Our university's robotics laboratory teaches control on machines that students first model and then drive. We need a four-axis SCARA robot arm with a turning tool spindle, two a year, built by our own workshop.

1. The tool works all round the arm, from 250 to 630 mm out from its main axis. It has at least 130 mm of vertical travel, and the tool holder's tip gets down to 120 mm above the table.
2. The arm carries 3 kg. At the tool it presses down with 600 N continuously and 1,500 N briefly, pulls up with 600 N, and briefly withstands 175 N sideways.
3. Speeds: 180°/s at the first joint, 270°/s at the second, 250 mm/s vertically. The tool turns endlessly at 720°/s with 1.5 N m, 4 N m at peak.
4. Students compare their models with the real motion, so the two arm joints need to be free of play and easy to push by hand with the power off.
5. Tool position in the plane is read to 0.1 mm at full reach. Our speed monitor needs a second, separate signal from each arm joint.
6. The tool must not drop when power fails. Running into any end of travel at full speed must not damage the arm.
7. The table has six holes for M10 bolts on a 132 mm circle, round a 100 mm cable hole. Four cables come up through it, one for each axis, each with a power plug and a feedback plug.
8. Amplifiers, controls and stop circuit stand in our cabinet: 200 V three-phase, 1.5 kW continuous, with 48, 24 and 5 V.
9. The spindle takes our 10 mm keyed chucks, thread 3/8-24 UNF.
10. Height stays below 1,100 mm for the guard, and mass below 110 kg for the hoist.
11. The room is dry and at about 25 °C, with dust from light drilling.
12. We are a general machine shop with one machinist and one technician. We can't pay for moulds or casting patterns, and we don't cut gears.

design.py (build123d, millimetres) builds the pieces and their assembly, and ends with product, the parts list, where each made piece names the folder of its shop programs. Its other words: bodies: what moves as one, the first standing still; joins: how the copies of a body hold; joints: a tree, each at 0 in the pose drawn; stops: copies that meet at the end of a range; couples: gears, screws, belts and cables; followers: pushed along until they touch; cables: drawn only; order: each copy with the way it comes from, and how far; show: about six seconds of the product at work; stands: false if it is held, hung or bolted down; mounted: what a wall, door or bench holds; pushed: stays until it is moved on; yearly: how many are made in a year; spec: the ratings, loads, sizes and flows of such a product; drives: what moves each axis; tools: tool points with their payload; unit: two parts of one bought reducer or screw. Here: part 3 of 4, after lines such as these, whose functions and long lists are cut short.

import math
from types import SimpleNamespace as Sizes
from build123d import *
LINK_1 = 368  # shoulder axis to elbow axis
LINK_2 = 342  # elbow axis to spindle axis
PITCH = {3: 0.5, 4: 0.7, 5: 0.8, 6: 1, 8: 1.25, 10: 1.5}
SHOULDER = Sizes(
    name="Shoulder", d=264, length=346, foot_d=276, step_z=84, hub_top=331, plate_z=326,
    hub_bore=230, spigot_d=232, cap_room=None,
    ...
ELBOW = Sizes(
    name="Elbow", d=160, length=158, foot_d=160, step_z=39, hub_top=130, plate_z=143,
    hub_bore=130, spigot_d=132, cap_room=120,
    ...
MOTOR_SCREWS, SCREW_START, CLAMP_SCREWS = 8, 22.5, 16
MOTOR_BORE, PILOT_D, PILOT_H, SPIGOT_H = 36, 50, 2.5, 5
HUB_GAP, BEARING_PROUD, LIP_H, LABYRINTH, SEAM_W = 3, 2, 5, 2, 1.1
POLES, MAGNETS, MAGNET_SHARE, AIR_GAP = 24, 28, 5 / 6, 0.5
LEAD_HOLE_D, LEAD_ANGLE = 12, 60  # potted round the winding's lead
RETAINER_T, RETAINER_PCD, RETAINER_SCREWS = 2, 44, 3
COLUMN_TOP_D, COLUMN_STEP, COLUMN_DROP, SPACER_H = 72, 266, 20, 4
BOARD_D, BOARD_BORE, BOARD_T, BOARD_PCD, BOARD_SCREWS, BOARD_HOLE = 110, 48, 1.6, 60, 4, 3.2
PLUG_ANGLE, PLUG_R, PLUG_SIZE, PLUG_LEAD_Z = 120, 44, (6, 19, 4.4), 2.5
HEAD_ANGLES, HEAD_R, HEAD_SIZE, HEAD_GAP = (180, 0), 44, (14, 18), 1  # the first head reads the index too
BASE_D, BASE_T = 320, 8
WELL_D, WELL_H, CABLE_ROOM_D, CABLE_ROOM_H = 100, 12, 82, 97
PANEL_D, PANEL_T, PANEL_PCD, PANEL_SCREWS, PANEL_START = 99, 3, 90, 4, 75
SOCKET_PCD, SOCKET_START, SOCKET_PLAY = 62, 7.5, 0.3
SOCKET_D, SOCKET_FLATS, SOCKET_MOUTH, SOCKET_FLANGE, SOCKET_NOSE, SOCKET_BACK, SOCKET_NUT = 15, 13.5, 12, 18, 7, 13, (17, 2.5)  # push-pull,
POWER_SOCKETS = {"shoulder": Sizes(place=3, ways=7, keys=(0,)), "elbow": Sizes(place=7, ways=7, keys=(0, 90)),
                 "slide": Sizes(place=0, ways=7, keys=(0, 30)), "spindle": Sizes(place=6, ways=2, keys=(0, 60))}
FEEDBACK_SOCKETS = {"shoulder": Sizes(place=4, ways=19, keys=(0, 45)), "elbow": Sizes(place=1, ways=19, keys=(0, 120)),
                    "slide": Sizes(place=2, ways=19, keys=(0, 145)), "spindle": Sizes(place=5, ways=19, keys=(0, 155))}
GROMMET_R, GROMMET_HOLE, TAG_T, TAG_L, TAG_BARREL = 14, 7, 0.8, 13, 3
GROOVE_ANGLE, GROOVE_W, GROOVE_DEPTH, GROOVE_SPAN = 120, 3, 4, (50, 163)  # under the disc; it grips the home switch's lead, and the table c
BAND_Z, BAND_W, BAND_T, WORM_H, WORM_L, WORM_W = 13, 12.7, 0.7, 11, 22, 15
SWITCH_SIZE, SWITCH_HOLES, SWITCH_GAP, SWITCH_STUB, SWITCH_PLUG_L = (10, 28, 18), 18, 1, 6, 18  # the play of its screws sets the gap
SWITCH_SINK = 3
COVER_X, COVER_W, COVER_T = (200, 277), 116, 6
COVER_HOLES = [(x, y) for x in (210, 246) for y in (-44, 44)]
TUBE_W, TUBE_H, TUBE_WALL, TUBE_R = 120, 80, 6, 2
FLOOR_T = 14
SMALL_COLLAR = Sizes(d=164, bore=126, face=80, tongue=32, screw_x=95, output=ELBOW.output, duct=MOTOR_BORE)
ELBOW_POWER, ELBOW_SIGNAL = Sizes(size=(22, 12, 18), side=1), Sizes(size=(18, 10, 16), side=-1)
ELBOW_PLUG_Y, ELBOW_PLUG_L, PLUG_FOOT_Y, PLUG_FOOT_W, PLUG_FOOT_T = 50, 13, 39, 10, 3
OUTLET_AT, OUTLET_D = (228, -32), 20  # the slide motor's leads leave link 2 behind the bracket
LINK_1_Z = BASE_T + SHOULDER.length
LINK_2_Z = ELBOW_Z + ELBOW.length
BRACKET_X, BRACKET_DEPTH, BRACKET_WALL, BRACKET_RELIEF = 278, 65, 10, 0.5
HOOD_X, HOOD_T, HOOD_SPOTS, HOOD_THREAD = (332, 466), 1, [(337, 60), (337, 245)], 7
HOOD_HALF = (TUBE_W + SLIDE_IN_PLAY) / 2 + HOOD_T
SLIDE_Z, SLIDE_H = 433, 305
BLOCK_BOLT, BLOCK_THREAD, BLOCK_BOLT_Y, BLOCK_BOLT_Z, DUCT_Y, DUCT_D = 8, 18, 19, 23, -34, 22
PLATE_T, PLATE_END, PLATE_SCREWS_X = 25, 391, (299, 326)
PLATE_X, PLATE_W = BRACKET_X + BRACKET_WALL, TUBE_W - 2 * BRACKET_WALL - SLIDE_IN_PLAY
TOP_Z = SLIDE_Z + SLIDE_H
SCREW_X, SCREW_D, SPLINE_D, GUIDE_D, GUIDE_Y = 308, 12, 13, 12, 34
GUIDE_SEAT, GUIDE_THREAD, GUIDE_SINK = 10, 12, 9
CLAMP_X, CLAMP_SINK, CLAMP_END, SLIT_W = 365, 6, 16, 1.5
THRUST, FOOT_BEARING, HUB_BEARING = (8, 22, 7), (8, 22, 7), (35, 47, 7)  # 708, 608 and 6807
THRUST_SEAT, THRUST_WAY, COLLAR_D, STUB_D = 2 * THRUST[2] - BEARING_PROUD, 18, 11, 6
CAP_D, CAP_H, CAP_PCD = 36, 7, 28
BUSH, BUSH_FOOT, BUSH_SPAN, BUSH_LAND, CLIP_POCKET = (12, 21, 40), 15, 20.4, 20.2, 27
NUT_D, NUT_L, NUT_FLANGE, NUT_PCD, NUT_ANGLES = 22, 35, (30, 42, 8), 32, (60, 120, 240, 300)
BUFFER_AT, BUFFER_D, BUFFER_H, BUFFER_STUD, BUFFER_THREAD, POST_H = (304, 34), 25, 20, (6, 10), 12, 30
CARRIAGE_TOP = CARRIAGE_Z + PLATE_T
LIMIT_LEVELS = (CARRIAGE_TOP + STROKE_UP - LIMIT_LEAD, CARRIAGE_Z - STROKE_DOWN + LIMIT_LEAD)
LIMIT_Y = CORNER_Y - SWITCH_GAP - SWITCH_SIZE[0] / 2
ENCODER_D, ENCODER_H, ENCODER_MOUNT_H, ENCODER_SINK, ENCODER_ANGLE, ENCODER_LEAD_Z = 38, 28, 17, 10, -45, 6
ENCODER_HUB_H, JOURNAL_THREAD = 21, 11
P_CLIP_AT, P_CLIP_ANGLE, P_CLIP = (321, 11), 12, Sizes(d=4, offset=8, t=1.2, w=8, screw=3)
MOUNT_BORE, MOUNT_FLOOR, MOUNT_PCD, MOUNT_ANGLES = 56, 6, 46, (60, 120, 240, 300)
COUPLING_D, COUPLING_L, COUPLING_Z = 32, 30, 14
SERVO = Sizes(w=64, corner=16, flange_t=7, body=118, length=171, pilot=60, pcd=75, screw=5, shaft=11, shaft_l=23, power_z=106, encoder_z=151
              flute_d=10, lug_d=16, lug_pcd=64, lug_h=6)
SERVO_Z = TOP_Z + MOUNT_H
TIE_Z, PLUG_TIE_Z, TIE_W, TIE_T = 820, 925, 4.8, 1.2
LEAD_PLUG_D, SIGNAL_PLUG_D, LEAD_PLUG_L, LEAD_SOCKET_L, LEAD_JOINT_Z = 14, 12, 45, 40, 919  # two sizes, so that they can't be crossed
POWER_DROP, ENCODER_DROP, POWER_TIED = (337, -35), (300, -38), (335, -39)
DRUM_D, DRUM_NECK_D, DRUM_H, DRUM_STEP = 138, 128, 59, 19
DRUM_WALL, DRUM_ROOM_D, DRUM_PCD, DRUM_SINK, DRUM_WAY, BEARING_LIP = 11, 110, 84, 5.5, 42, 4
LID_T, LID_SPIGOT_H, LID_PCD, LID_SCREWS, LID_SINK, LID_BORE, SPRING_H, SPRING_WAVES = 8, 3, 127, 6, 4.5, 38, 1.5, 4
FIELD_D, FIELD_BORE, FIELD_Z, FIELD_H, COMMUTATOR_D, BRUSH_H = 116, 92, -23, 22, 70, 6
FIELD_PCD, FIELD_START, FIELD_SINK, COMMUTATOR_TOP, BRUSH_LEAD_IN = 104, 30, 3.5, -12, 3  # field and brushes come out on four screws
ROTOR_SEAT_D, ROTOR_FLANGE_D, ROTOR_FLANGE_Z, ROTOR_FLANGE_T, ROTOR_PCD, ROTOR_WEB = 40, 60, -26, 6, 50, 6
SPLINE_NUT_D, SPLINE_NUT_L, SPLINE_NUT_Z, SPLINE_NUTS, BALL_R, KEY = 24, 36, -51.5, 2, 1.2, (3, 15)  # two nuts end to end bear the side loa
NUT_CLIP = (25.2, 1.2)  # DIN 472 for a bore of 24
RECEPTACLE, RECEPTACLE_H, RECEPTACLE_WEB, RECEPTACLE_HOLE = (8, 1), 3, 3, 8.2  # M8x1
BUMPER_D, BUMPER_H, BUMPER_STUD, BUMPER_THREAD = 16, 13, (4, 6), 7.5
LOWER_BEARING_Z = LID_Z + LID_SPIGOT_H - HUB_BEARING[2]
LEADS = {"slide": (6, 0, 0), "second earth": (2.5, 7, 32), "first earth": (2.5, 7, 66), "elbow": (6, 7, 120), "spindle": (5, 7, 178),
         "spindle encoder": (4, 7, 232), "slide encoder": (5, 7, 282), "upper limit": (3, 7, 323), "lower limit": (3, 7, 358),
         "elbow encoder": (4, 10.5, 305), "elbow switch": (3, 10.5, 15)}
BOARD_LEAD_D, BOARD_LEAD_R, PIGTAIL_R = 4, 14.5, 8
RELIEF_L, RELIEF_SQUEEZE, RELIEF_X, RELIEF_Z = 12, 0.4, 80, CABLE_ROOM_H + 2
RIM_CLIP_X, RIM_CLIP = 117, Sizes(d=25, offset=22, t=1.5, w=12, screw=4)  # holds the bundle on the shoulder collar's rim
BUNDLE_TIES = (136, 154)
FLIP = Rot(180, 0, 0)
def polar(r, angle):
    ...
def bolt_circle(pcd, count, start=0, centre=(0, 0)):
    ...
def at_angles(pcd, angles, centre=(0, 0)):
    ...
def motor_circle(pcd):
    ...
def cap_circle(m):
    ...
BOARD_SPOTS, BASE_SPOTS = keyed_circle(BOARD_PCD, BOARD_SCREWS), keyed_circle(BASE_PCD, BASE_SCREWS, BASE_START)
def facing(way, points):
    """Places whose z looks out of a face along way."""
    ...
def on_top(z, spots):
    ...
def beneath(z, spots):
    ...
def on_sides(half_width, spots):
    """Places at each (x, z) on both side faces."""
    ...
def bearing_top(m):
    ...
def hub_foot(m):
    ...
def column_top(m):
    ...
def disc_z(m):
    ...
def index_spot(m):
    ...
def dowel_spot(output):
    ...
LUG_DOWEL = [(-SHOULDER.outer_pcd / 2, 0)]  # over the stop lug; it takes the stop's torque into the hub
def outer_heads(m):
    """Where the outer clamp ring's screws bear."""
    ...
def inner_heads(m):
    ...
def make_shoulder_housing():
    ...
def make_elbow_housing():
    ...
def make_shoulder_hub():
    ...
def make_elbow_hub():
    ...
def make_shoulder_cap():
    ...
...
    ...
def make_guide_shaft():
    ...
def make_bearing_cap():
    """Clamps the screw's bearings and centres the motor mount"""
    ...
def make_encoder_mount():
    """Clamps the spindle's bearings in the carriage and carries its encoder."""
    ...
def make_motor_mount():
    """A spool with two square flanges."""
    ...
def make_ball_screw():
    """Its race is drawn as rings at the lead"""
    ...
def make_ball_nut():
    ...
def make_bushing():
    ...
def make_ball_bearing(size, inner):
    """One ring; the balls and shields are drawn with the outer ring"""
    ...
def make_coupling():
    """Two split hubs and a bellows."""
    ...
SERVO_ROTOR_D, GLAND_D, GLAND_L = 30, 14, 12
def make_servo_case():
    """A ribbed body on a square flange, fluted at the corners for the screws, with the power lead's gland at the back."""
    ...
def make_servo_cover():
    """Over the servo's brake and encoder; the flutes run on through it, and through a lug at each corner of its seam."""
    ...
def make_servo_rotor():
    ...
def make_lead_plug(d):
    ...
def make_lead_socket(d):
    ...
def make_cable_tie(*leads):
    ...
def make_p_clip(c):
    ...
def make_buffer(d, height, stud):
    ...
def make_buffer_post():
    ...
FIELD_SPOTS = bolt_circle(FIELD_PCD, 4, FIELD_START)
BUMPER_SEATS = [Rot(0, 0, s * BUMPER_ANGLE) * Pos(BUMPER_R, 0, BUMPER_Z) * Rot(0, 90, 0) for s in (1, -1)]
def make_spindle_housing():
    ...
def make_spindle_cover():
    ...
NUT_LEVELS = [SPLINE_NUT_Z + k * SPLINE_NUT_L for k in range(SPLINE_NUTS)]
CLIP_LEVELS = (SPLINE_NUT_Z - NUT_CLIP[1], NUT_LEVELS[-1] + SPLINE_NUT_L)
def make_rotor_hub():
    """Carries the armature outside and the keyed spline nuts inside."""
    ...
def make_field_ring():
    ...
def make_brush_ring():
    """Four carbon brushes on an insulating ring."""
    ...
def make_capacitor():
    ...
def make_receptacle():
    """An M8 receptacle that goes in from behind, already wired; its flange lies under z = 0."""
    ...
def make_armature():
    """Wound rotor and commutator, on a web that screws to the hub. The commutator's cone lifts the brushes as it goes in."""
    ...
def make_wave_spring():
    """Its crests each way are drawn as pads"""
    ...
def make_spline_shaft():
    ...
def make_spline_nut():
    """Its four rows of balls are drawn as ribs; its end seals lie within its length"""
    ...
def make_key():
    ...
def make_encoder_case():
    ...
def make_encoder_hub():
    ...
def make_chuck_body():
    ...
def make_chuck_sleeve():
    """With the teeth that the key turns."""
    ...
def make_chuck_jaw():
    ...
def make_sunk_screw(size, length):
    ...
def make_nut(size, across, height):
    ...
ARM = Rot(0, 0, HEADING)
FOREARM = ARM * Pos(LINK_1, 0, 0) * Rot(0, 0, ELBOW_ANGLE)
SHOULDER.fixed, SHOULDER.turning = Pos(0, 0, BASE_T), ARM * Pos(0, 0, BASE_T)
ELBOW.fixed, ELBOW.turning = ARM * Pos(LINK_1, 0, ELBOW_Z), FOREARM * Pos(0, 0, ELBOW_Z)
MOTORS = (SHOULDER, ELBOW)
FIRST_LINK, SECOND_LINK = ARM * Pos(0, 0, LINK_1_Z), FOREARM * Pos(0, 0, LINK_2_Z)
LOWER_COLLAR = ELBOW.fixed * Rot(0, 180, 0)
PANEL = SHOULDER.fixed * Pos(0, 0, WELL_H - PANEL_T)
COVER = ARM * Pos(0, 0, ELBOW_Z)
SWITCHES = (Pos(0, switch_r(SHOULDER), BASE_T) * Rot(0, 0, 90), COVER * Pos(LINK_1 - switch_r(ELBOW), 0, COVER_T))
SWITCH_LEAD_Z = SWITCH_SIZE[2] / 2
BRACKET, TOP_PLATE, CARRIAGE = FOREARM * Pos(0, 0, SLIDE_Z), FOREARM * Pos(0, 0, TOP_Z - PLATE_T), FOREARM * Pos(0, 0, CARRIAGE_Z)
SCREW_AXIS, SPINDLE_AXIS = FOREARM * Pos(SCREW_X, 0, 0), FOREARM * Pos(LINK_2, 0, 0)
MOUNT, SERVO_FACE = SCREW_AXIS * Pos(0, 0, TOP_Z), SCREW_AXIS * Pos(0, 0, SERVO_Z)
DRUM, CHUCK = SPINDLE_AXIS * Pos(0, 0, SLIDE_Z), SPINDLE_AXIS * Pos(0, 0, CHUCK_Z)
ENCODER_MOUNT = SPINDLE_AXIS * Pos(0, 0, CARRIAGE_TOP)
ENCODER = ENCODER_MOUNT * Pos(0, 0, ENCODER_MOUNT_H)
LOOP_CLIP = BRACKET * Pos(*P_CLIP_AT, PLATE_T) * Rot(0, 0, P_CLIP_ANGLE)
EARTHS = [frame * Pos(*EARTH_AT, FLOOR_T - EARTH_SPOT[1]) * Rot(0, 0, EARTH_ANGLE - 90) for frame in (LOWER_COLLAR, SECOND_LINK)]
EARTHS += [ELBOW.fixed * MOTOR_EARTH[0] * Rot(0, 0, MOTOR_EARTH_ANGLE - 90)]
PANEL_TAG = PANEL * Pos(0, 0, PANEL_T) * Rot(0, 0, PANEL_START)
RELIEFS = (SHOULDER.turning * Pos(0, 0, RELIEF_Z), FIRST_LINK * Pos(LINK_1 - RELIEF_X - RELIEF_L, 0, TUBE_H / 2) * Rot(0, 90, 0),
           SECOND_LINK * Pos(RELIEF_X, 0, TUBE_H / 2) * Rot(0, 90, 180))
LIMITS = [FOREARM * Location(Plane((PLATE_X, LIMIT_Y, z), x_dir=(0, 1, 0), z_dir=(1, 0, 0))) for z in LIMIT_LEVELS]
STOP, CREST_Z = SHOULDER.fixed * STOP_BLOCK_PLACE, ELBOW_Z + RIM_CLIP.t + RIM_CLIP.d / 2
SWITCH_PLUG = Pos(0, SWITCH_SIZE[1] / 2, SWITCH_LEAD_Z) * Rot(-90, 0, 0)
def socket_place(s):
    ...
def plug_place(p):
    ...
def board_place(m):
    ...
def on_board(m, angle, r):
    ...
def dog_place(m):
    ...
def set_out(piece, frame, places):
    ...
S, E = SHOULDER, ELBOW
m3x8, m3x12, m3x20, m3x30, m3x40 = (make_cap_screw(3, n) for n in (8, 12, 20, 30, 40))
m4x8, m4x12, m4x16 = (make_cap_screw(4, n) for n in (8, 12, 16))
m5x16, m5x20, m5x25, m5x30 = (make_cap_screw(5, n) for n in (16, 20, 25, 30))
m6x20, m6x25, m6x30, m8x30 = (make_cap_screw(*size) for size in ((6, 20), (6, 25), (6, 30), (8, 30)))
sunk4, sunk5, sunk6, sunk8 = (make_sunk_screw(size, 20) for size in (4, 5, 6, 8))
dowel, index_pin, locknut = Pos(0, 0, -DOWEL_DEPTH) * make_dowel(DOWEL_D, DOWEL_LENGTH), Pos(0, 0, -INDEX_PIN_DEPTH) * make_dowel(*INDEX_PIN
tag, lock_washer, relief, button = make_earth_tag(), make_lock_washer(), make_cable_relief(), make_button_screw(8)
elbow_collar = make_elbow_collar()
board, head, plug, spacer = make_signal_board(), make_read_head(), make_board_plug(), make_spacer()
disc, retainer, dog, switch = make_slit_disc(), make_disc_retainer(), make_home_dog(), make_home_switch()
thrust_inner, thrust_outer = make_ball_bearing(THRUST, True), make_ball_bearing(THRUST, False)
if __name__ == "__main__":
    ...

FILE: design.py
    hub_inner, hub_outer = make_ball_bearing(HUB_BEARING, True), make_ball_bearing(HUB_BEARING, False)
    buffer, switch_plug, liner, v_ring = make_buffer(BUFFER_D, BUFFER_H, BUFFER_STUD), make_switch_plug(), make_bore_liner(), make_v_ring()
    levels = lambda *zs: [Pos(0, 0, z) for z in zs]
    thrust_levels = levels(-THRUST_SEAT, THRUST[2] - THRUST_SEAT)
    hub_levels = levels(-DRUM_WALL, LOWER_BEARING_Z)
    foot_bearing = SCREW_AXIS * Pos(0, 0, SLIDE_Z + PLATE_T - FOOT_BEARING[2])
    socket = lambda s: socket_place(s) * make_axis_socket(s)
    on_web = lambda x, spots: facing((1, 0, 0), [(x, y, z) for y, z in spots])
    assembly = Compound(children=[
        Location() * make_base_disc(),  # Base disc-1
        *set_out(sunk8, Location(), beneath(0, BASE_SPOTS)),  # Base screw
        STOP * make_stop_block(),  # Stop block-1
        *set_out(sunk8, Location(), STOP_BLOCK_HOLES),  # Stop block screw, thread lock
        STOP * make_stop_ring(),  # Stop ring-1
        *set_out(make_stop_pad(), STOP, PAD_PLACES),  # Stop pad
        PANEL * make_connector_plate(),  # Connector plate-1
        *set_out(m4x12, PANEL, beneath(0, bolt_circle(PANEL_PCD, PANEL_SCREWS, PANEL_START))),  # Connector plate screw
        socket(POWER_SOCKETS["shoulder"]),  # Axis socket, shoulder-1
        socket(POWER_SOCKETS["elbow"]),  # Axis socket, elbow-1
        socket(POWER_SOCKETS["slide"]),  # Axis socket, slide-1
        socket(POWER_SOCKETS["spindle"]),  # Axis socket, spindle-1
        socket(FEEDBACK_SOCKETS["shoulder"]),  # Feedback socket, shoulder-1
        socket(FEEDBACK_SOCKETS["elbow"]),  # Feedback socket, elbow-1
        socket(FEEDBACK_SOCKETS["slide"]),  # Feedback socket, slide-1
        socket(FEEDBACK_SOCKETS["spindle"]),  # Feedback socket, spindle-1
        *set_out(make_nut(SOCKET_D, *SOCKET_NUT), PANEL, beneath(0, SOCKET_SPOTS)),  # Socket nut
        PANEL * Pos(*GROMMET_AT) * make_grommet(GROMMET_HOLE, PANEL_T),  # Grommet-1
        PANEL * FLIP * m4x12,  # Earth stud-1
        PANEL_TAG * lock_washer,  # Earth lock washer-1
        PANEL_TAG * Pos(0, 0, TAG_T) * tag,  # Earth tag-1
        PANEL_TAG * Pos(0, 0, 2 * TAG_T) * Rot(0, 0, 30) * make_nut(4, 7, 3.2),  # Earth nut-1

        S.fixed * make_shoulder_housing(),  # Shoulder housing-1
        S.fixed * Pos(0, 0, S.core[0]) * make_stator_core(S),  # Shoulder stator core-1
        S.fixed * make_winding(S),  # Shoulder stator winding-1
        S.fixed * Pos(0, 0, S.bearing_z) * make_roller_bearing(S, True),  # Shoulder bearing inner-1
        S.fixed * make_shoulder_inner_ring(),  # Shoulder inner clamp ring-1
        *set_out(m6x30, S.fixed, inner_heads(S)),  # Shoulder inner screw, thread lock
        S.turning * make_shoulder_hub(),  # Shoulder hub-1
        S.turning * make_rotor_ring(S),  # Shoulder rotor-1
        *set_out(make_rotor_magnet(S), S.turning, magnet_places(S)),  # Shoulder rotor magnet
        S.turning * Pos(0, 0, bearing_top(S)) * make_circlip(S.c_ring[0] - 2 * S.c_ring[2], *S.c_ring[:2], 30),  # Shoulder C-ring-1
        S.turning * Pos(0, 0, S.bearing_z) * make_roller_bearing(S, False),  # Shoulder bearing outer-1
        S.turning * make_shoulder_outer_ring(),  # Shoulder outer clamp ring-1
        *set_out(m6x20, S.turning, outer_heads(S)),  # Shoulder outer screw, thread lock
        S.turning * beneath(hub_foot(S), LUG_DOWEL)[0] * dowel,  # Lug dowel-1
        S.turning * make_shoulder_cap(),  # Shoulder hub cap-1
        *set_out(m6x20, S.turning, on_top(S.hub_top + S.grip, cap_circle(S))),  # Shoulder cap screw
        dog_place(S) * make_band(S),  # Shoulder band-1

        E.fixed * make_elbow_housing(),  # Elbow housing-1
        E.fixed * Pos(0, 0, E.core[0]) * make_stator_core(E),  # Elbow stator core-1
        E.fixed * make_winding(E),  # Elbow stator winding-1
        E.fixed * Pos(0, 0, E.bearing_z) * make_roller_bearing(E, True),  # Elbow bearing inner-1
        E.fixed * make_elbow_inner_ring(),  # Elbow inner clamp ring-1
        *set_out(sunk4, E.fixed, inner_heads(E)),  # Elbow inner screw, thread lock
        E.turning * make_elbow_hub(),  # Elbow hub-1
        E.turning * make_rotor_ring(E),  # Elbow rotor-1
        *set_out(make_rotor_magnet(E), E.turning, magnet_places(E)),  # Elbow rotor magnet
        E.turning * Pos(0, 0, bearing_top(E)) * make_circlip(E.c_ring[0] - 2 * E.c_ring[2], *E.c_ring[:2], 20),  # Elbow C-ring-1
        E.turning * Pos(0, 0, E.bearing_z) * make_roller_bearing(E, False),  # Elbow bearing outer-1
        E.turning * make_elbow_outer_ring(),  # Elbow outer clamp ring-1
        *set_out(sunk4, E.turning, outer_heads(E)),  # Elbow outer screw, thread lock
        E.turning * make_elbow_cap(),  # Elbow hub cap-1
        *set_out(m5x16, E.turning, on_top(E.hub_top + E.grip, cap_circle(E))),  # Elbow cap screw
        dog_place(E) * make_band(E),  # Elbow band-1

        *[m.fixed * Pos(0, 0, column_top(m)) * Rot(0, 0, PLUG_ANGLE) * liner for m in MOTORS],  # Bore liner
        *[m.fixed * Pos(0, 0, m.length + PILOT_H) * v_ring for m in MOTORS],  # V-ring
        *[board_place(m) * board for m in MOTORS],  # Signal board
        *[on_board(m, angle, HEAD_R) * head for m in MOTORS for angle in HEAD_ANGLES],  # Encoder read head
        *[on_board(m, PLUG_ANGLE, PLUG_R) * plug for m in MOTORS],  # Board connector
        *[c for m in MOTORS for c in set_out(spacer, board_place(m), on_top(-SPACER_H, BOARD_SPOTS))],  # Board spacer
        *[c for m in MOTORS for c in set_out(m3x12, board_place(m), on_top(BOARD_T, BOARD_SPOTS))],  # Board screw
        *[m.turning * index_spot(m)[0] * index_pin for m in MOTORS],  # Index pin
        *[m.turning * Pos(0, 0, disc_z(m)) * Rot(0, 0, m.index) * disc for m in MOTORS],  # Encoder slit disc
        *[m.turning * Pos(0, 0, disc_z(m) - RETAINER_T) * retainer for m in MOTORS],  # Disc retainer
        *[c for m in MOTORS for c in set_out(button, m.turning, beneath(disc_z(m) - RETAINER_T, bolt_circle(RETAINER_PCD, RETAINER_SCREWS)))],  # Retainer screw, thread lock
        *[dog_place(m) * Pos(m.foot_d / 2, 0, 0) * Rot(0, 90, 0) * dog for m in MOTORS],  # Home dog
        *[place * switch for place in SWITCHES],  # Home switch
        *[place * switch for place in LIMITS],  # Limit switch
        *[c for place in (*SWITCHES, *LIMITS) for c in set_out(m3x20, place, on_top(SWITCH_SIZE[2] - SWITCH_SINK, SWITCH_SPOTS))],  # Switch screw
        *[place * SWITCH_PLUG * switch_plug for place in (*SWITCHES, *LIMITS)],  # Switch plug
        *[m.turning * on_top(m.length, dowel_spot(m.output))[0] * dowel for m in MOTORS],  # Cap dowel
        LOWER_COLLAR * on_top(0, dowel_spot(E.output))[0] * dowel,  # Housing dowel-1

        FIRST_LINK * make_shoulder_collar(),  # Shoulder collar-1
        *set_out(m8x30, FIRST_LINK, on_top(FLOOR_T, motor_circle(S.output[1]))),  # Shoulder collar screw
        *set_out(make_eye_plug(), FIRST_LINK, EYES),  # Eye plug
        FIRST_LINK * make_first_tube(),  # First link tube-1
        *[c for frame, t in ((FIRST_LINK, TUBE_1), (SECOND_LINK, TUBE_2)) for x in t.screws for c in set_out(sunk6, frame, on_sides(TUBE_W / 2, side_spots(x)))],  # Link screw
        *[frame * elbow_collar for frame in (LOWER_COLLAR, SECOND_LINK)],  # Elbow collar
        *[c for frame in (LOWER_COLLAR, SECOND_LINK) for c in set_out(m6x25, frame, on_top(FLOOR_T, motor_circle(E.output[1])))],  # Elbow collar screw
        *[place * lock_washer for place in EARTHS],  # Link earth washer
        *[place * Pos(0, 0, TAG_T) * tag for place in EARTHS],  # Link earth tag
        *[place * Pos(0, 0, 2 * TAG_T) * m4x8 for place in EARTHS],  # Link earth screw
        FIRST_LINK * Pos(*RIM_CLIP_AT, TUBE_H) * make_p_clip(RIM_CLIP),  # Harness clip-1
        FIRST_LINK * Pos(*RIM_CLIP_AT, TUBE_H + 2 * RIM_CLIP.t) * m4x12,  # Harness clip screw-1
        *set_out(make_bundle_tie(), ARM, on_top(CREST_Z, [(x, 0) for x in BUNDLE_TIES])),  # Bundle tie
        plug_place(ELBOW_POWER) * make_motor_socket(ELBOW_POWER),  # Elbow power socket-1
        plug_place(ELBOW_POWER) * make_motor_plug(ELBOW_POWER),  # Elbow power plug-1
        plug_place(ELBOW_SIGNAL) * make_motor_socket(ELBOW_SIGNAL),  # Elbow signal socket-1
        plug_place(ELBOW_SIGNAL) * make_motor_plug(ELBOW_SIGNAL),  # Elbow signal plug-1
        *set_out(m4x12, LOWER_COLLAR, on_top(FLOOR_T + PLUG_FOOT_T, PLUG_FEET)),  # Elbow socket screw
        *[place * relief for place in RELIEFS],  # Cable relief
        COVER * make_switch_plate(),  # Switch plate-1
        *set_out(m4x12, COVER, on_top(COVER_T, COVER_HOLES)),  # Switch plate screw
        SECOND_LINK * make_second_tube(),  # Second link tube-1
        SECOND_LINK * Pos(*OUTLET_AT, TUBE_H - TUBE_WALL) * make_grommet(OUTLET_D, TUBE_WALL),  # Link grommet-1
        SECOND_LINK * make_bracket_tongue(),  # Bracket tongue-1

        *set_out(dowel, BRACKET, on_web(BRACKET_X, WEB_DOWELS[:2])),  # Tongue dowel
        BRACKET * make_slide_bracket(),  # Slide bracket-1
        *set_out(make_sunk_screw(BLOCK_BOLT, 25), BRACKET, on_web(PLATE_X, [(y, BLOCK_Z + z) for y, z in BLOCK_BOLTS])),  # Tongue screw

        BRACKET * make_bottom_plate(),  # Bottom plate-1
        TOP_PLATE * make_top_plate(),  # Top plate-1
        *set_out(dowel, BRACKET, facing((-1, 0, 0), [(PLATE_X, y, z) for y, z in WEB_DOWELS[2:]])),  # Plate dowel
        *set_out(sunk5, BRACKET, on_sides(TUBE_W / 2, PLATE_SPOTS)),  # Bracket screw
        BRACKET * make_slide_cover(),  # Slide cover-1
        *set_out(m3x8, BRACKET, on_sides(HOOD_HALF, HOOD_SPOTS)),  # Slide cover screw
        *set_out(make_guide_shaft(), BRACKET, on_top(PLATE_T - GUIDE_SEAT, GUIDES)),  # Guide shaft
        *set_out(m5x16, BRACKET, beneath(GUIDE_SINK, GUIDES)),  # Guide screw
        *set_out(m5x25, TOP_PLATE, on_sides(PLATE_W / 2 - CLAMP_SINK, [(CLAMP_X, PLATE_T / 2)])),  # Clamp screw, thread lock
        LOOP_CLIP * make_p_clip(P_CLIP),  # P-clip-1
        BRACKET * Pos(*P_CLIP_AT, PLATE_T + 2 * P_CLIP.t) * m3x8,  # P-clip screw-1
        BRACKET * Pos(*LEAD_SPOT, PLATE_T - RECEPTACLE_WEB) * make_receptacle(),  # Spindle receptacle-1
        BRACKET * Pos(*LEAD_SPOT, PLATE_T) * make_nut(RECEPTACLE[0], 11, RECEPTACLE_H),  # Receptacle nut-1
        BRACKET * Pos(*LEAD_SPOT, PLATE_T + RECEPTACLE_H) * switch_plug,  # Spindle plug-1
        SCREW_AXIS * make_ball_screw(),  # Ball screw-1
        foot_bearing * make_ball_bearing(FOOT_BEARING, True),  # Foot bearing inner-1
        foot_bearing * make_ball_bearing(FOOT_BEARING, False),  # Foot bearing outer-1
        *[c for frame in (MOUNT, ENCODER_MOUNT) for c in set_out(thrust_inner, frame, thrust_levels)],  # Thrust bearing inner
        *[c for frame in (MOUNT, ENCODER_MOUNT) for c in set_out(thrust_outer, frame, thrust_levels)],  # Thrust bearing outer
        *[frame * Pos(0, 0, BEARING_PROUD) * locknut for frame in (MOUNT, ENCODER_MOUNT)],  # Locknut
        MOUNT * make_bearing_cap(),  # Bearing cap-1
        *[c for frame in (MOUNT, ENCODER_MOUNT) for c in set_out(m3x12, frame, on_top(CAP_H, bolt_circle(CAP_PCD, 4, 45)))],  # Bearing cap screw, thread lock
        MOUNT * make_motor_mount(),  # Motor mount-1
        *set_out(m4x16, MOUNT, on_top(MOUNT_FLOOR, at_angles(MOUNT_PCD, MOUNT_ANGLES))),  # Mount screw
        MOUNT * Pos(0, 0, COUPLING_Z) * make_coupling(),  # Coupling-1
        SERVO_FACE * make_servo_case(),  # Slide motor case-1
        SERVO_FACE * make_servo_cover(),  # Slide motor cover-1
        SERVO_FACE * make_servo_rotor(),  # Slide motor rotor-1
        *set_out(m5x20, SERVO_FACE, on_top(SERVO.flange_t, bolt_circle(SERVO.pcd, 4, 45))),  # Slide motor screw
        FOREARM * Pos(*POWER_DROP, LEAD_JOINT_Z) * make_lead_plug(LEAD_PLUG_D),  # Lead plug-1
        FOREARM * Pos(*POWER_DROP, LEAD_JOINT_Z) * make_lead_socket(LEAD_PLUG_D),  # Lead socket-1
        FOREARM * Pos(*ENCODER_DROP, LEAD_JOINT_Z) * make_lead_plug(SIGNAL_PLUG_D),  # Signal plug-1
        FOREARM * Pos(*ENCODER_DROP, LEAD_JOINT_Z) * make_lead_socket(SIGNAL_PLUG_D),  # Signal socket-1
        SCREW_AXIS * Pos(0, 0, TIE_Z) * make_cable_tie((*ENCODER_DROP, 7), (*POWER_TIED, 7)),  # Cable tie-1
        SCREW_AXIS * Pos(0, 0, PLUG_TIE_Z) * make_cable_tie((*ENCODER_DROP, SIGNAL_PLUG_D), (*POWER_DROP, LEAD_PLUG_D)),  # Plug tie-1

        CARRIAGE * make_carriage(),  # Carriage-1
        *set_out(make_bushing(), CARRIAGE, on_top(PLATE_T / 2, GUIDES)),  # Linear bushing
        *set_out(make_circlip(BUSH[1] - 1, 23.5, 1.2, 3), CARRIAGE, on_top((PLATE_T + BUSH_SPAN) / 2, GUIDES) + beneath((PLATE_T - BUSH_SPAN) / 2, GUIDES)),  # Bushing circlip
        SCREW_AXIS * Pos(0, 0, CARRIAGE_TOP) * make_ball_nut(),  # Ball nut-1
        *set_out(m4x16, CARRIAGE, on_top(PLATE_T + NUT_FLANGE[2], at_angles(NUT_PCD, NUT_ANGLES, SCREW_AT))),  # Ball nut screw, thread lock
        CARRIAGE * Pos(*BUFFER_AT, PLATE_T) * make_buffer_post(),  # Buffer post-1
        *set_out(buffer, CARRIAGE, on_top(PLATE_T + POST_H, [BUFFER_AT]) + beneath(0, [BUFFER_AT])),  # Buffer
        ENCODER_MOUNT * make_encoder_mount(),  # Encoder mount-1
        ENCODER * make_encoder_case(),  # Spindle encoder case-1
        ENCODER * make_encoder_hub(),  # Spindle encoder hub-1
        ENCODER * Pos(0, 0, ENCODER_HUB_H) * m3x8,  # Encoder hub screw, thread lock-1
        *set_out(m3x30, ENCODER, on_top(ENCODER_H - 4, bolt_circle(CAP_PCD, 2, 90))),  # Encoder screw

        DRUM * make_spindle_housing(),  # Spindle housing-1
        *set_out(m5x30, BRACKET, on_top(PLATE_T - DRUM_SINK, DRUM_HOLES)),  # Spindle housing screw
        *set_out(make_buffer(BUMPER_D, BUMPER_H, BUMPER_STUD), DRUM, BUMPER_SEATS),  # Elbow bumper
        DRUM * make_spindle_cover(),  # Spindle cover-1
        *set_out(m4x12, DRUM, beneath(LID_SINK - DRUM_H, bolt_circle(LID_PCD, LID_SCREWS))),  # Spindle cover screw
        DRUM * make_field_ring(),  # Spindle field ring-1
        *set_out(m3x40, DRUM, beneath(FIELD_Z - FIELD_H + FIELD_SINK, FIELD_SPOTS)),  # Field screw, thread lock
        DRUM * make_brush_ring(),  # Spindle brush ring-1
        DRUM * Rot(0, 0, 45) * Pos(FIELD_BORE / 2 + 5, 0, FIELD_Z + BRUSH_H) * make_capacitor(),  # Suppression capacitor-1
        DRUM * make_armature(),  # Spindle armature-1
        *set_out(m4x12, DRUM, beneath(ROTOR_FLANGE_Z - ROTOR_WEB, bolt_circle(ROTOR_PCD, 4, 45))),  # Armature screw, thread lock
        DRUM * make_rotor_hub(),  # Rotor hub-1
        *set_out(hub_inner, DRUM, hub_levels),  # Hub bearing inner
        *set_out(hub_outer, DRUM, hub_levels),  # Hub bearing outer
        DRUM * Pos(0, 0, LOWER_BEARING_Z - SPRING_H) * make_wave_spring(),  # Wave spring-1
        *set_out(make_spline_nut(), DRUM, levels(*NUT_LEVELS)),  # Spline nut
        *set_out(make_key(), DRUM * Pos(SPLINE_NUT_D / 2, 0, SPLINE_NUT_L / 2), levels(*NUT_LEVELS)),  # Key
        *set_out(make_circlip(20.4, *NUT_CLIP, 5), DRUM, levels(*CLIP_LEVELS)),  # Spline circlip
        SPINDLE_AXIS * make_spline_shaft(),  # Spline shaft-1
        CHUCK * make_chuck_body(),  # Chuck body-1
        CHUCK * make_chuck_sleeve(),  # Chuck sleeve-1
        *set_out(make_chuck_jaw(), CHUCK, [Rot(0, 0, 120 * k) for k in range(3)]),  # Chuck jaw
    ])


# ================================================================ cables
def moved(frame, point):
    return (frame * Pos(*point)).position


def rounded(vector):
    return [round(v, 3) for v in vector]


def run(body, frame, corners, radius=0):
    """Points and directions along straights between the corners, which are bent at the radius."""
    corners = [moved(frame, c) for c in corners]
    ways = [(b - a).normalized() for a, b in zip(corners, corners[1:])]
    stations = [(corners[0], ways[0])]
    for corner, before, after in zip(corners[1:], ways, ways[1:]):
        half = math.radians(before.get_angle(after)) / 2
        leg = radius * math.tan(half)
        stations.append((corner - before * leg, before))
        if half > 0.45:
            stations.append((corner + (after - before).normalized() * radius * (1 / math.cos(half) - 1), (before + after).normalized()))
        stations.append((corner + after * leg, after))
    stations.append((corners[-1], ways[-1]))
    return [[body, rounded(p), rounded(way)] for k, (p, way) in enumerate(stations) if k == 0 or (p - stations[k - 1][0]).length > 1]


def station(body, frame, point, way):
    return run(body, frame, [point, Vector(point) + way])[:1]


def back(through):
    return [[body, point, [-v for v in way]] for body, point, way in through[::-1]]


def curve(points, start, end, count):
    """Evenly spaced points and directions along a smooth line through the points; its first point is left out."""
    line = Spline(points, tangents=(start, end), tangent_scalars=(1, 1))
    return [[None, tuple(line @ (k / count)), tuple(line % (k / count))] for k in range(1, count + 1)]


def bent(corners, radius):
    """The bundle's centre line through corners (x, z) in the arm's upright plane."""
    return run(None, Location(), [(x, 0, z) for x, z in corners], radius)


def round_about(*points):
    return [(*polar(r, angle), z) for r, angle, z in points]


def socket_back(s, out=0, along=0):
    """A point on a socket's back, so far outward and along the sockets' circle from its middle."""
    x, y = SOCKET_SPOTS[s.place]
    return moved(Rot(0, 0, math.degrees(math.atan2(y, x))), (SOCKET_PCD / 2 + out, along, PANEL_T + SOCKET_BACK))


def from_socket(s, out=0, along=0):
    return station("base", PANEL, socket_back(s, out, along), UPWARD)


def service_turn(s, out, points, end):
    """A lead that winds up the cable room's wall; drawn straight, it reaches 60 mm out of the housing's foot to be wired to its socket."""
    line = curve([moved(Pos(0, 0, WELL_H - PANEL_T), socket_back(s, out)), *round_about(*points)], UPWARD, end, 14)
    return from_socket(s, out) + [station("base", SHOULDER.fixed, point, heading)[0] for _, point, heading in line]


BUNDLE_R, COIL_BEND_R, DIVE_X, GATHER_Z = 28, 22, 188, 78
MID_1, MID_2 = LINK_1_Z + TUBE_H / 2, LINK_2_Z + TUBE_H / 2
LOOP_R, LOOP_Z, LOOP_START = 68, LINK_1_Z + 33, 30
COIL_RADII, COIL_TOP, COIL_DROP = (54, 51, 47, 44, 42, 42, 42, 42, 42), LINK_2_Z + 68, 5
ALONG, BACKWARD, UPWARD = (1, 0, 0), (-1, 0, 0), (0, 0, 1)

# A loop in the shoulder collar opens and shuts by 25 mm like a clock's spring, and so takes up to half of the shoulder's turn.
OUT_OF_THE_BORE = bent([(0, LOOP_Z - BUNDLE_R), (0, LOOP_Z), (BUNDLE_R, LOOP_Z)], BUNDLE_R)
SHOULDER_LOOP = curve(
    [*round_about((BUNDLE_R, LOOP_START, LOOP_Z), (49, 20, LOOP_Z), (63, 4, LOOP_Z), *[(LOOP_R, -a, LOOP_Z) for a in range(20, 221, 40)], (LOOP_R - 2, 100, LOOP_Z + 6)),
     (26, 54, LOOP_Z + 18), (50, 28, LOOP_Z + 31), (73, 7, LOOP_Z + 46), (RIM_CLIP_X - 6, 0, CREST_Z)], (*polar(1, LOOP_START), 0), ALONG, 30)
INTO_THE_HATCH = [(RIM_CLIP_X + 6, CREST_Z), (DIVE_X - 12, CREST_Z), (DIVE_X + 16, MID_1), (LINK_1 - SMALL_COLLAR.bore / 2, MID_1)]
# A coil in the upper elbow collar has 11 mm to open and shut in, for a third of the elbow's turn; it leaves the bundle upside down.
ELBOW_COIL = bent([(0, COIL_TOP - COIL_BEND_R), (0, COIL_TOP), (-COIL_BEND_R, COIL_TOP)], COIL_BEND_R) + curve(
    [(-COIL_BEND_R, 0, COIL_TOP), (-38, -6.5, COIL_TOP), (-44.5, -22.5, COIL_TOP), *round_about(*[(r, 225 + 45 * k, COIL_TOP - COIL_DROP * max(0, k - 3)) for k, r in enumerate(COIL_RADII)]),
     (0, -42, MID_2), (28, -28, MID_2), (50, -7, MID_2), (RELIEF_X - 6, 0, MID_2)], BACKWARD, ALONG, 26)


def bundle(body, frame, line, lead, roll=1):
    """A lead's way beside the bundle's centre line; roll is -1 where the bundle lies upside down."""
    lift, side = polar(roll * LEADS[lead][1], LEADS[lead][2])
    through = []
    for _, point, heading in line:
        heading = Vector(heading)
        left = Vector(0, 0, 1).cross(heading).normalized() if abs(heading.Z) < 0.999 else Vector(0, roll, 0)
        through += station(body, frame, Vector(point) + left * side + heading.cross(left) * lift, heading)
    return through


def to_the_rim(lead):
    inner = LEADS[lead][1] <= LEADS["elbow"][1]
    relief = bent([(0, GATHER_Z if inner else RELIEF_Z - 2), (0, RELIEF_Z + RELIEF_L)], 0)
    return (bundle("base", SHOULDER.turning, relief, lead) + bundle("first link", ARM * Rot(0, 0, LOOP_START), OUT_OF_THE_BORE, lead)
            + bundle("first link", ARM, SHOULDER_LOOP, lead))


def along_link_1(lead):
    return to_the_rim(lead) + bundle("first link", ARM, bent(INTO_THE_HATCH, BUNDLE_R), lead)


def up_the_elbow(lead):
    return along_link_1(lead) + bundle("first link", ARM, bent([INTO_THE_HATCH[-1], (LINK_1, MID_1), (LINK_1, MID_1 + BUNDLE_R)], BUNDLE_R)[1:], lead)


def along_link_2(lead):
    duct = bent([(RELIEF_X + RELIEF_L, MID_2), (SMALL_COLLAR.face + SMALL_COLLAR.tongue + 5, MID_2)], 0)
    return up_the_elbow(lead) + bundle("second link", FOREARM, ELBOW_COIL + duct, lead, -1)


def into_slide(y, z, corners, radius):
    """Through the duct in the bracket's web, and on past the corners."""
    return run("second link", FOREARM, [(OUTLET_AT[0] + 10, y, MID_2 + z), (corners[0][0], y, MID_2 + z), *corners], radius)


def out_of_link_2(y):
    return run("second link", FOREARM, [(OUTLET_AT[0] - 35, y, MID_2 + 15), (OUTLET_AT[0], y, MID_2 + 15), (OUTLET_AT[0], y, LINK_2_Z + TUBE_H + 5)], 19)


def to_winding(m, body, r, d):
    x, y = polar(1, LEAD_ANGLE)
    end, z = joining_r(m), m.lead_z + 1
    return run(body, m.fixed, [(r * x, r * y, z - 3.2 * d - 2), (r * x, r * y, z), (end * x, end * y, z)], 3.2 * d)


def to_board(m, body, r):
    x, y = polar(1, PLUG_ANGLE)
    end, z = PLUG_R - PLUG_SIZE[0] / 2, BOARD_T + PLUG_LEAD_Z
    return run(body, board_place(m), [(r * x, r * y, -30), (r * x, r * y, z), (end * x, end * y, z)], 13)


def in_lower_collar(*stations):
    return [station("first link", LOWER_COLLAR, *s)[0] for s in stations]


def to_elbow_socket(p):
    y, z = p.side * ELBOW_PLUG_Y, FLOOR_T + p.size[2] / 2
    return in_lower_collar(((40, p.side * 28, z + 10), (-0.15, p.side * 0.9, -0.35)), ((p.size[0] - PLUG_FOOT_W / 2, y, z), BACKWARD))


def from_elbow_plug(p, angle, depth):
    """A half turn over the collar's floor, and up into the motor's bore."""
    (x, y), end, z = polar(PIGTAIL_R, 180 - angle), -PLUG_FOOT_W / 2 - ELBOW_PLUG_L, FLOOR_T + p.size[2] / 2
    far, r = p.side * ELBOW_PLUG_Y, 19
    return in_lower_collar(((end, far, z), BACKWARD), ((x - r - abs(far - y) / 2 + 1, (far + y) / 2, (z + depth) / 2), (0, -p.side, (depth - z) / 45))) + run(
        "first link", LOWER_COLLAR, [(x - r, y, depth), (x, y, depth), (x, y, -5)], r)


def to_tag(body, place):
    return station(body, place, (TAG_L, 0, TAG_T + TAG_BARREL / 2), BACKWARD)


def cable(d, *parts, finish="black rubber"):
    return {"d": d, "finish": finish, "through": [point for part in parts for point in part]}


def lead(name, socket, way, *parts, **more):
    """One of the bundle's leads, from its socket."""
    return cable(LEADS[name][0], from_socket(*socket), way(name), *parts, **more)


GLAND_X = SCREW_X - SERVO.w / 2 - GLAND_L
PLUG_TOP, SOCKET_FOOT = LEAD_JOINT_Z + LEAD_PLUG_L, LEAD_JOINT_Z - LEAD_SOCKET_L
POWER_Z, ENCODER_Z = SERVO_Z + SERVO.power_z, SERVO_Z + SERVO.encoder_z
fixed_to_slide = lambda *stations: [station("second link", FOREARM, *s)[0] for s in stations]
ENCODER_LEAD = (*polar(ENCODER_D / 2 + 7, ENCODER_ANGLE), ENCODER_LEAD_Z)
SWITCH_LEAD, GROOVE_Z = SWITCH_SIZE[1] / 2 + SWITCH_PLUG_L, GROOVE_DEPTH - GROOVE_W / 2
CLIPPED_Z = SLIDE_Z + PLATE_T + P_CLIP.t + P_CLIP.d / 2
clipped = lambda along: moved(Pos(*P_CLIP_AT, CLIPPED_Z) * Rot(0, 0, P_CLIP_ANGLE), (along, P_CLIP.offset, 0))
LIMIT_X, LIMIT_ENDS = PLATE_X + SWITCH_LEAD_Z, [z + SWITCH_LEAD for z in LIMIT_LEVELS]
POWER, FEEDBACK = POWER_SOCKETS, FEEDBACK_SOCKETS
SWITCH_PIN, EARTH_PIN, WINDING_Z = socket_back(FEEDBACK["shoulder"], -2.5), socket_back(POWER["shoulder"], -3.5), SHOULDER.lead_z
green = {"finish": "green plastic"}

# Supply: all rails are fused in the amplifier cabinet and come through the eight sockets in the base. Each axis has a power socket, whose
# pins stand 2.2 mm apart or more, and a feedback socket of 19 ways, whose shell takes the screens.
#   200 V three-phase, 15 A peak: shoulder amplifier, 6 of its socket's 7 ways, 4 x 1.5 + 2 x 0.14 mm2 to the shoulder winding
#   200 V three-phase, 10 A peak: elbow amplifier, 6 of its socket's 7 ways, 4 x 1 + 2 x 0.14 mm2 and a plug to the elbow winding
#   The isolated thermistor inputs of those two amplifiers: the thin pair of each lead, to three PTCs in series in the winding's coils
#   200 V three-phase, 5 A peak: slide amplifier, 6 of its socket's 7 ways, 6 x 0.5 mm2 and a plug to the slide motor
#   24 V, 0.4 A: the slide amplifier's brake output, two of those six, to the slide motor's brake
#   48 V, 6 A peak: spindle amplifier, both ways of its socket, 2 x 0.75 mm2 and a plug to the brush ring
#   Earth: the last way of each 200 V socket, with 1.5 mm2 from the shoulder's to the connector plate, from the elbow's to link 1 and from the
#     slide's to link 2; and a core of its power lead to each motor. The motors' seats are bare metal
#   5 V, 0.3 A each: the motion cards' encoder inputs, 12 feedback ways and a screened lead (five pairs of 0.05 mm2, 2 x 0.14 mm2) to the
#     shoulder's and the elbow's signal board; 5 V, 0.2 A each: 8 ways and four screened pairs to the slide motor's encoder and the spindle encoder
#   24 V, 20 mA each: the motion cards' home inputs, 3 more feedback ways to each home switch (15 in all); the slide amplifier's two limit
#     inputs, 3 ways to each limit switch (14 in all)
# Stop: the stop button, the guard switch and a speed monitor trip a two-channel safety relay (stop category 1). The amplifiers brake every
#   axis. With both joints at full speed and 3 kg, in the worst pose, the arm stands after 0.34 s, the shoulder within 35 degrees and the elbow
#   within 92; a joint that moves alone needs 19. The guard stands outside the whole reach. After 0.5 s the relay opens the contactor and drops
#   the slide's brake. Whenever the contactor is open, as when the mains fail, its normally closed contacts lay the phases of shoulder and elbow
#   across three 100 W resistors each, so that both motors brake themselves. The guard stays locked until every encoder stands still.
# Heat: each amplifier holds its mean square current to its motor's rating, and the PTCs stop the arm at 110 C in a winding. The leads in the
#   motors and the signal boards' parts are made for 105 C or more.
# Limits: the motion card plans with both links' inertia and 170 N m at the shoulder, and allows no pair of speeds from which that stop would
#   pass a limit. The monitor, which counts each motor's second head on its own, trips if the arm goes faster than that.
#   The slide amplifier's torque limit is set with a force gauge to 1500 N at the chuck, which takes about 1.8 N m.
# Homing: shoulder and elbow creep, at a tenth of their torque, onto the dog, and leave it anticlockwise to the index, which lies 4 degrees past
#   its edge: at 7 degrees from straight ahead on the shoulder, at -135 on the elbow. The shoulder turns back if it meets its stop first, and the
#   elbow's dog covers its switch from -139 degrees to the bumper. The slide rises to its upper limit switch.
# The leads through the joints are torsion leads for robots, made for 450 degrees either way on half a metre, and lie loose in the bores in a
# braided sleeve. Even if loop and coil took none of the turn, the bores' straights of 240 and 216 mm would twist by only 375 and 340 on half a metre.
# They are drawn up through the lowest relief as the connector plate rises into the foot.
cables = [
    cable(7, service_turn(POWER["shoulder"], 1.5, [(33, 152, 43), (33, 185, 56), (33, 230, 65), (33, 275, 73), (32, 320, 80), (29, 0, 85), (28, 32, WINDING_Z),
                                                   (34, 54, WINDING_Z), (46, LEAD_ANGLE, WINDING_Z)], (*polar(1, LEAD_ANGLE), 0)),
          station("base", SHOULDER.fixed, (*polar(joining_r(SHOULDER), LEAD_ANGLE), WINDING_Z), (*polar(1, LEAD_ANGLE), 0))),
    cable(BOARD_LEAD_D, service_turn(FEEDBACK["shoulder"], 2, [(35, 196, 37), (37, 225, 45), (37, 270, 51), (37, 315, 57), (36, 0, 63), (33, 45, 69), (26, 85, 75),
                                                               (17, 113, 84), (BOARD_LEAD_R, PLUG_ANGLE, CABLE_ROOM_H)], UPWARD),
          to_board(SHOULDER, "base", BOARD_LEAD_R)),
    cable(3, run("base", PANEL, [SWITCH_PIN, SWITCH_PIN + (0, 0, 10), (*GROMMET_AT, SWITCH_PIN.Z + 10), (*GROMMET_AT, 0)], 10),
          run("base", Location(), [(*GROMMET_AT, 15), (*GROMMET_AT, GROOVE_Z), (*polar(185, GROOVE_ANGLE), GROOVE_Z),
                                   *[(-x, switch_r(SHOULDER), BASE_T + SWITCH_LEAD_Z) for x in (SWITCH_LEAD + 12, SWITCH_LEAD)]], 10)[1:]),
    cable(2.5, run("base", PANEL, [EARTH_PIN, EARTH_PIN + (0, 0, 8), (*polar(21, PANEL_START), EARTH_PIN.Z + 8),
                                   *[(*polar(r, PANEL_START), PANEL_T + TAG_T + TAG_BARREL / 2) for r in (21, TAG_L)]], 8), **green),
    lead("elbow", (POWER["elbow"], 0, -2), along_link_1, to_elbow_socket(ELBOW_POWER)),
    cable(LEADS["elbow"][0], from_elbow_plug(ELBOW_POWER, LEAD_ANGLE, 30), to_winding(ELBOW, "first link", PIGTAIL_R, LEADS["elbow"][0])),
    lead("elbow encoder", (FEEDBACK["elbow"], 0, 2), along_link_1, to_elbow_socket(ELBOW_SIGNAL)),
    cable(BOARD_LEAD_D, from_elbow_plug(ELBOW_SIGNAL, PLUG_ANGLE, 44), to_board(ELBOW, "first link", PIGTAIL_R)),
    lead("elbow switch", (FEEDBACK["elbow"], 0, -2.5), to_the_rim, bundle("first link", ARM, bent([INTO_THE_HATCH[0], (DIVE_X - 30, CREST_Z)], 0), "elbow switch"),
         run("first link", COVER, [(DIVE_X, 8, 24), (226, 30, 16), (240, 55, COVER_T + SWITCH_LEAD_Z), (LINK_1 - switch_r(ELBOW), 55, COVER_T + SWITCH_LEAD_Z),
                                   (LINK_1 - switch_r(ELBOW), SWITCH_LEAD, COVER_T + SWITCH_LEAD_Z)], 10)),
    lead("first earth", (POWER["elbow"], 0, 3.5), along_link_1, in_lower_collar(((54, 8, 30), (-0.35, 0.25, -0.9))), to_tag("first link", EARTHS[0]), **green),
    lead("second earth", (POWER["slide"], 0, 3.5), up_the_elbow, bundle("second link", FOREARM, ELBOW_COIL[:-4], "second earth", -1),
         station("second link", SECOND_LINK, (53, -8, 22), (0.2, 0.9, -0.4)), to_tag("second link", EARTHS[1]), **green),
    lead("slide", (POWER["slide"], 0, -2), along_link_2, out_of_link_2(OUTLET_AT[1] - 3.5),
         fixed_to_slide(((268, -47, TOP_Z + 2), (0.7, -0.1, 0.7)), ((318, -44, 780), (0.75, 0.1, 0.65)), ((*POWER_TIED, TIE_Z), (0.15, 0.25, 1)), ((*POWER_DROP, SOCKET_FOOT), (0, 0, 1)),
                        ((*POWER_DROP, PLUG_TOP), (0, 0, 1)), ((331, -27, 986), (-0.52, 0.62, 0.58)), ((307, -3, 993), (-0.85, 0.5, -0.12)), ((277, 6, 982), (-0.88, 0.1, -0.47)),
                        ((238, 6, 956), (-0.72, -0.1, -0.7)), ((221, 0, 922), (0, 0, -1)), ((243, 0, POWER_Z), (1, 0, 0)), ((GLAND_X, 0, POWER_Z), (1, 0, 0)))),
    lead("slide encoder", (FEEDBACK["slide"], 0, 2.5), along_link_2, out_of_link_2(OUTLET_AT[1] + 3.5),
         fixed_to_slide(((262, -40, TOP_Z + 10), (0.55, -0.1, 0.8)), ((*ENCODER_DROP, TIE_Z - 3), (0, 0, 1)), ((*ENCODER_DROP, SOCKET_FOOT), (0, 0, 1)),
                        ((*ENCODER_DROP, PLUG_TOP), (0, 0, 1)), ((294, -22, 984), (-0.5, 0.86, 0)), ((274, -4.5, 979), (-0.88, 0.44, -0.2)), ((259, 0, 977), (-1, 0, 0)),
                        ((243, 0, 961), (0, 0, -1)), ((259, 0, ENCODER_Z), (1, 0, 0)), ((GLAND_X, 0, ENCODER_Z), (1, 0, 0)))),
    lead("upper limit", (FEEDBACK["slide"], 2, -2), along_link_2,
         into_slide(DUCT_Y - 4, 6, [(LIMIT_X + 17, DUCT_Y - 4, LIMIT_ENDS[0] + 10), (LIMIT_X, LIMIT_Y, LIMIT_ENDS[0] + 10), (LIMIT_X, LIMIT_Y, LIMIT_ENDS[0])], 9)),
    lead("lower limit", (FEEDBACK["slide"], -2, -3), along_link_2, into_slide(LIMIT_Y, -6, [(LIMIT_X, LIMIT_Y, LIMIT_ENDS[1])], 9)),
    lead("spindle", (POWER["spindle"],), along_link_2, into_slide(DUCT_Y - 2, -3, [(LEAD_SPOT[0], DUCT_Y - 2, 590)], 17),
         station("second link", BRACKET, (*LEAD_SPOT, PLATE_T + RECEPTACLE_H + SWITCH_PLUG_L), (0, 0, -1))),
    cable(4, run("second link", BRACKET, [(*LEAD_SPOT, PLATE_T - RECEPTACLE_WEB - 8), (*LEAD_SPOT, FIELD_Z + BRUSH_H)])),
    lead("spindle encoder", (FEEDBACK["spindle"],), along_link_2, into_slide(DUCT_Y - 8, 0, [(301, DUCT_Y - 8, 595)], 13),
         run("second link", FOREARM, [(295, -43, 520), (295, -43, CLIPPED_Z), clipped(-25), clipped(P_CLIP.w / 2)], 13),
         fixed_to_slide(((LINK_2 + 6, 22, 470), (0.85, 0, 0.5))),
         station("carriage", FOREARM, (403, -6, 621), (-0.05, -0.25, 1)),
         station("carriage", ENCODER, ENCODER_LEAD, (*polar(-1, ENCODER_ANGLE), 0))),
]


# ================================================================ product
def each(name, count, first=1):
    return [f"{name}-{k}" for k in range(first, first + count)]


def one(*names):
    return [f"{name}-1" for name in names]


def made(folder, finish, material="aluminium 6061-T6"):
    return {"folder": folder, "material": material, "finish": finish}


def bought(name, finish, material, grams, **more):
    return {"bought": name, "finish": finish, "material": material, "grams": grams, **more}


def standard(name, finish="blackened steel"):
    return {"bought": name, "finish": finish}


def thread(male, d, pitch, z0, z1):
    return {"male": male, "d": d, "pitch": pitch, "from": [0, 0, z0], "to": [0, 0, z1]}


def way(x, y, z=0):
    """A direction given along and across the straight arm."""
    return rounded(moved(ARM, (x, y, z)))


def put(copies, way_in=None, travel=40, **more):
    return {"put": copies, **({"from": way_in, "travel": travel} if way_in else {}), **more}


ABOVE, BELOW, OUT, IN, NEAR, FAR = [0, 0, 1], [0, 0, -1], way(1, 0), way(-1, 0), way(0, 1), way(0, -1)
BLACK, WHITE, BRIGHT = "#0d0e16 paint", "#f1f4f0 paint", "aluminium"
BALL_SCREW, BALL_SPLINE = "ground ball screw 1205 with flanged nut, ends machined", "ball spline 13 with two keyed nuts with end seals, shaft ends machined"
SERVO_NAME = "AC servo motor 400 W 200 V 1.27 N m 3000 rpm, flange FF75, shaft 11 x 23, with encoder and 24 V brake 1.27 N m"
POWER_JOINT, SIGNAL_JOINT = "keyed in-line power connector 14 mm, 6 ways, 250 V 7 A", "keyed in-line signal connector 12 mm, 8 ways, screened, 30 V"
ELBOW_POWER_JOINT, ELBOW_SIGNAL_JOINT = "latching touch-safe power connector with foot, 6 ways, 250 V 9 A", "latching signal connector with foot, 12 ways and screen, 30 V"
SWITCH_THREAD = {"male": True, "d": 8, "pitch": 1, "from": [0, SWITCH_SIZE[1] / 2, SWITCH_LEAD_Z], "to": [0, SWITCH_SIZE[1] / 2 + SWITCH_STUB, SWITCH_LEAD_Z]}
SOCKETS = {f"{kind} socket, {name}": s for kind, sockets in (("Axis", POWER), ("Feedback", FEEDBACK)) for name, s in sockets.items()}
SOCKET_RATINGS = {2: "60 V 20 A", 7: "250 V 11 A", 19: "30 V 5 A, screen on the shell"}
FIELD_NAME, CHUCK_NAME = "frameless brushed DC torque motor 116 x 22, 48 V 6 A", "keyed drill chuck 10 mm, 3/8-24 UNF"
ENCODER_NAME = "hollow-shaft optical kit encoder 38 mm with plug, 2500 lines, 5 V"
JOURNAL_TOPS = {BALL_SCREW: TOP_Z + BEARING_PROUD, BALL_SPLINE: CARRIAGE_TOP + BEARING_PROUD}

stud_thread = lambda stud: thread(True, stud[0], PITCH[stud[0]], 0, -stud[1])
locknut_thread = lambda name: thread(True, THRUST[0], 1, JOURNAL_TOPS[name] - 1.5, JOURNAL_TOPS[name] + JOURNAL_THREAD)


def motor_pieces(m, amps, bearing, clip, clamp_screw, grams):
    n, folder, screw = m.name, m.name.lower(), standard(f"ISO4762 M{m.screw}x{m.screw_length}")
    kit = f"frameless direct-drive torque motor, air gap {m.gap_d} x {core_height(m)}, {MAGNETS} magnets N42SH, three-phase 200 V {amps} A peak, class F with PTC 110 C"
    bearing = f"crossed roller bearing {bearing}, {m.bearing[0]} x {m.bearing[1]} x {m.bearing[2]}, sealed, preloaded CC0"
    return {
        f"{n} housing": made(f"{folder}_housing", BLACK),
        f"{n} hub": made(f"{folder}_hub", BLACK),
        f"{n} hub cap": made(f"{folder}_cap", BLACK),
        f"{n} outer clamp ring": made(f"{folder}_outer_ring", BLACK),
        f"{n} inner clamp ring": made(f"{folder}_inner_ring", BLACK),
        f"{n} stator core": bought(kit, "steel", "electrical steel M270-35A", grams["core"]),
        f"{n} stator winding": bought(kit, "copper", "copper", grams["winding"]),
        f"{n} rotor": bought(kit, "steel", "mild steel S235", grams["rotor"]),
        f"{n} rotor magnet": bought(kit, "nickel", "steel", grams["magnet"]),
        f"{n} bearing inner": bought(bearing, "steel", "bearing steel 100Cr6", grams["race"]),
        f"{n} bearing outer": bought(bearing, "steel", "bearing steel 100Cr6", grams["race"]),
        f"{n} C-ring": bought(clip, "blackened steel", "spring steel", grams["clip"]),
        f"{n} band": bought(f"worm-drive band clip {m.foot_d} x {BAND_W}", "stainless steel", "stainless steel 304", grams["band"], flexible=True),
        f"{n} inner screw, thread lock": standard(f"{clamp_screw} M{m.clamp_screw}x{m.inner_length}"),
        f"{n} outer screw, thread lock": standard(f"{clamp_screw} M{m.clamp_screw}x{m.outer_length}"), f"{n} cap screw": screw}


def read_heads(k):
    return each("Encoder read head", len(HEAD_ANGLES), len(HEAD_ANGLES) * (k - 1) + 1)


def fixed_half(m, k):
    n = m.name
    return (one(f"{n} housing", f"{n} stator core", f"{n} stator winding", f"{n} bearing inner", f"{n} inner clamp ring")
            + each(f"{n} inner screw, thread lock", CLAMP_SCREWS) + read_heads(k) + [f"{name}-{k}" for name in ("Bore liner", "V-ring", "Signal board", "Board connector")]
            + [c for name in ("Board spacer", "Board screw") for c in each(name, BOARD_SCREWS, BOARD_SCREWS * (k - 1) + 1)])


def turning_half(m, k):
    n = m.name
    return (one(f"{n} hub", f"{n} rotor", f"{n} C-ring", f"{n} bearing outer", f"{n} outer clamp ring", f"{n} hub cap", f"{n} band") + each(f"{n} rotor magnet", MAGNETS)
            + each(f"{n} outer screw, thread lock", CLAMP_SCREWS) + each(f"{n} cap screw", MOTOR_SCREWS) + each("Retainer screw, thread lock", RETAINER_SCREWS, RETAINER_SCREWS * (k - 1) + 1)
            + [f"{name}-{k}" for name in ("Encoder slit disc", "Disc retainer", "Index pin", "Home dog", "Cap dowel")])


def motor_joins(m, k):
    n = m.name
    return [[f"{n} stator core-1", f"{n} housing-1", "glue"], [f"{n} rotor-1", f"{n} hub-1", "glue"],
            [f"{n} C-ring-1", f"{n} hub-1", "snap"], [f"{n} band-1", f"{n} outer clamp ring-1", "clamp"], [f"Home dog-{k}", f"{n} band-1", "clamp"],
            [f"Bore liner-{k}", f"{n} housing-1", "glue"], [f"V-ring-{k}", f"Bore liner-{k}", "press"],
            [f"Cap dowel-{k}", f"{n} hub cap-1", "press"], [f"Index pin-{k}", f"{n} hub cap-1", "press"],
            *[[c, f"Signal board-{k}", "solder"] for c in (*read_heads(k), f"Board connector-{k}")]]
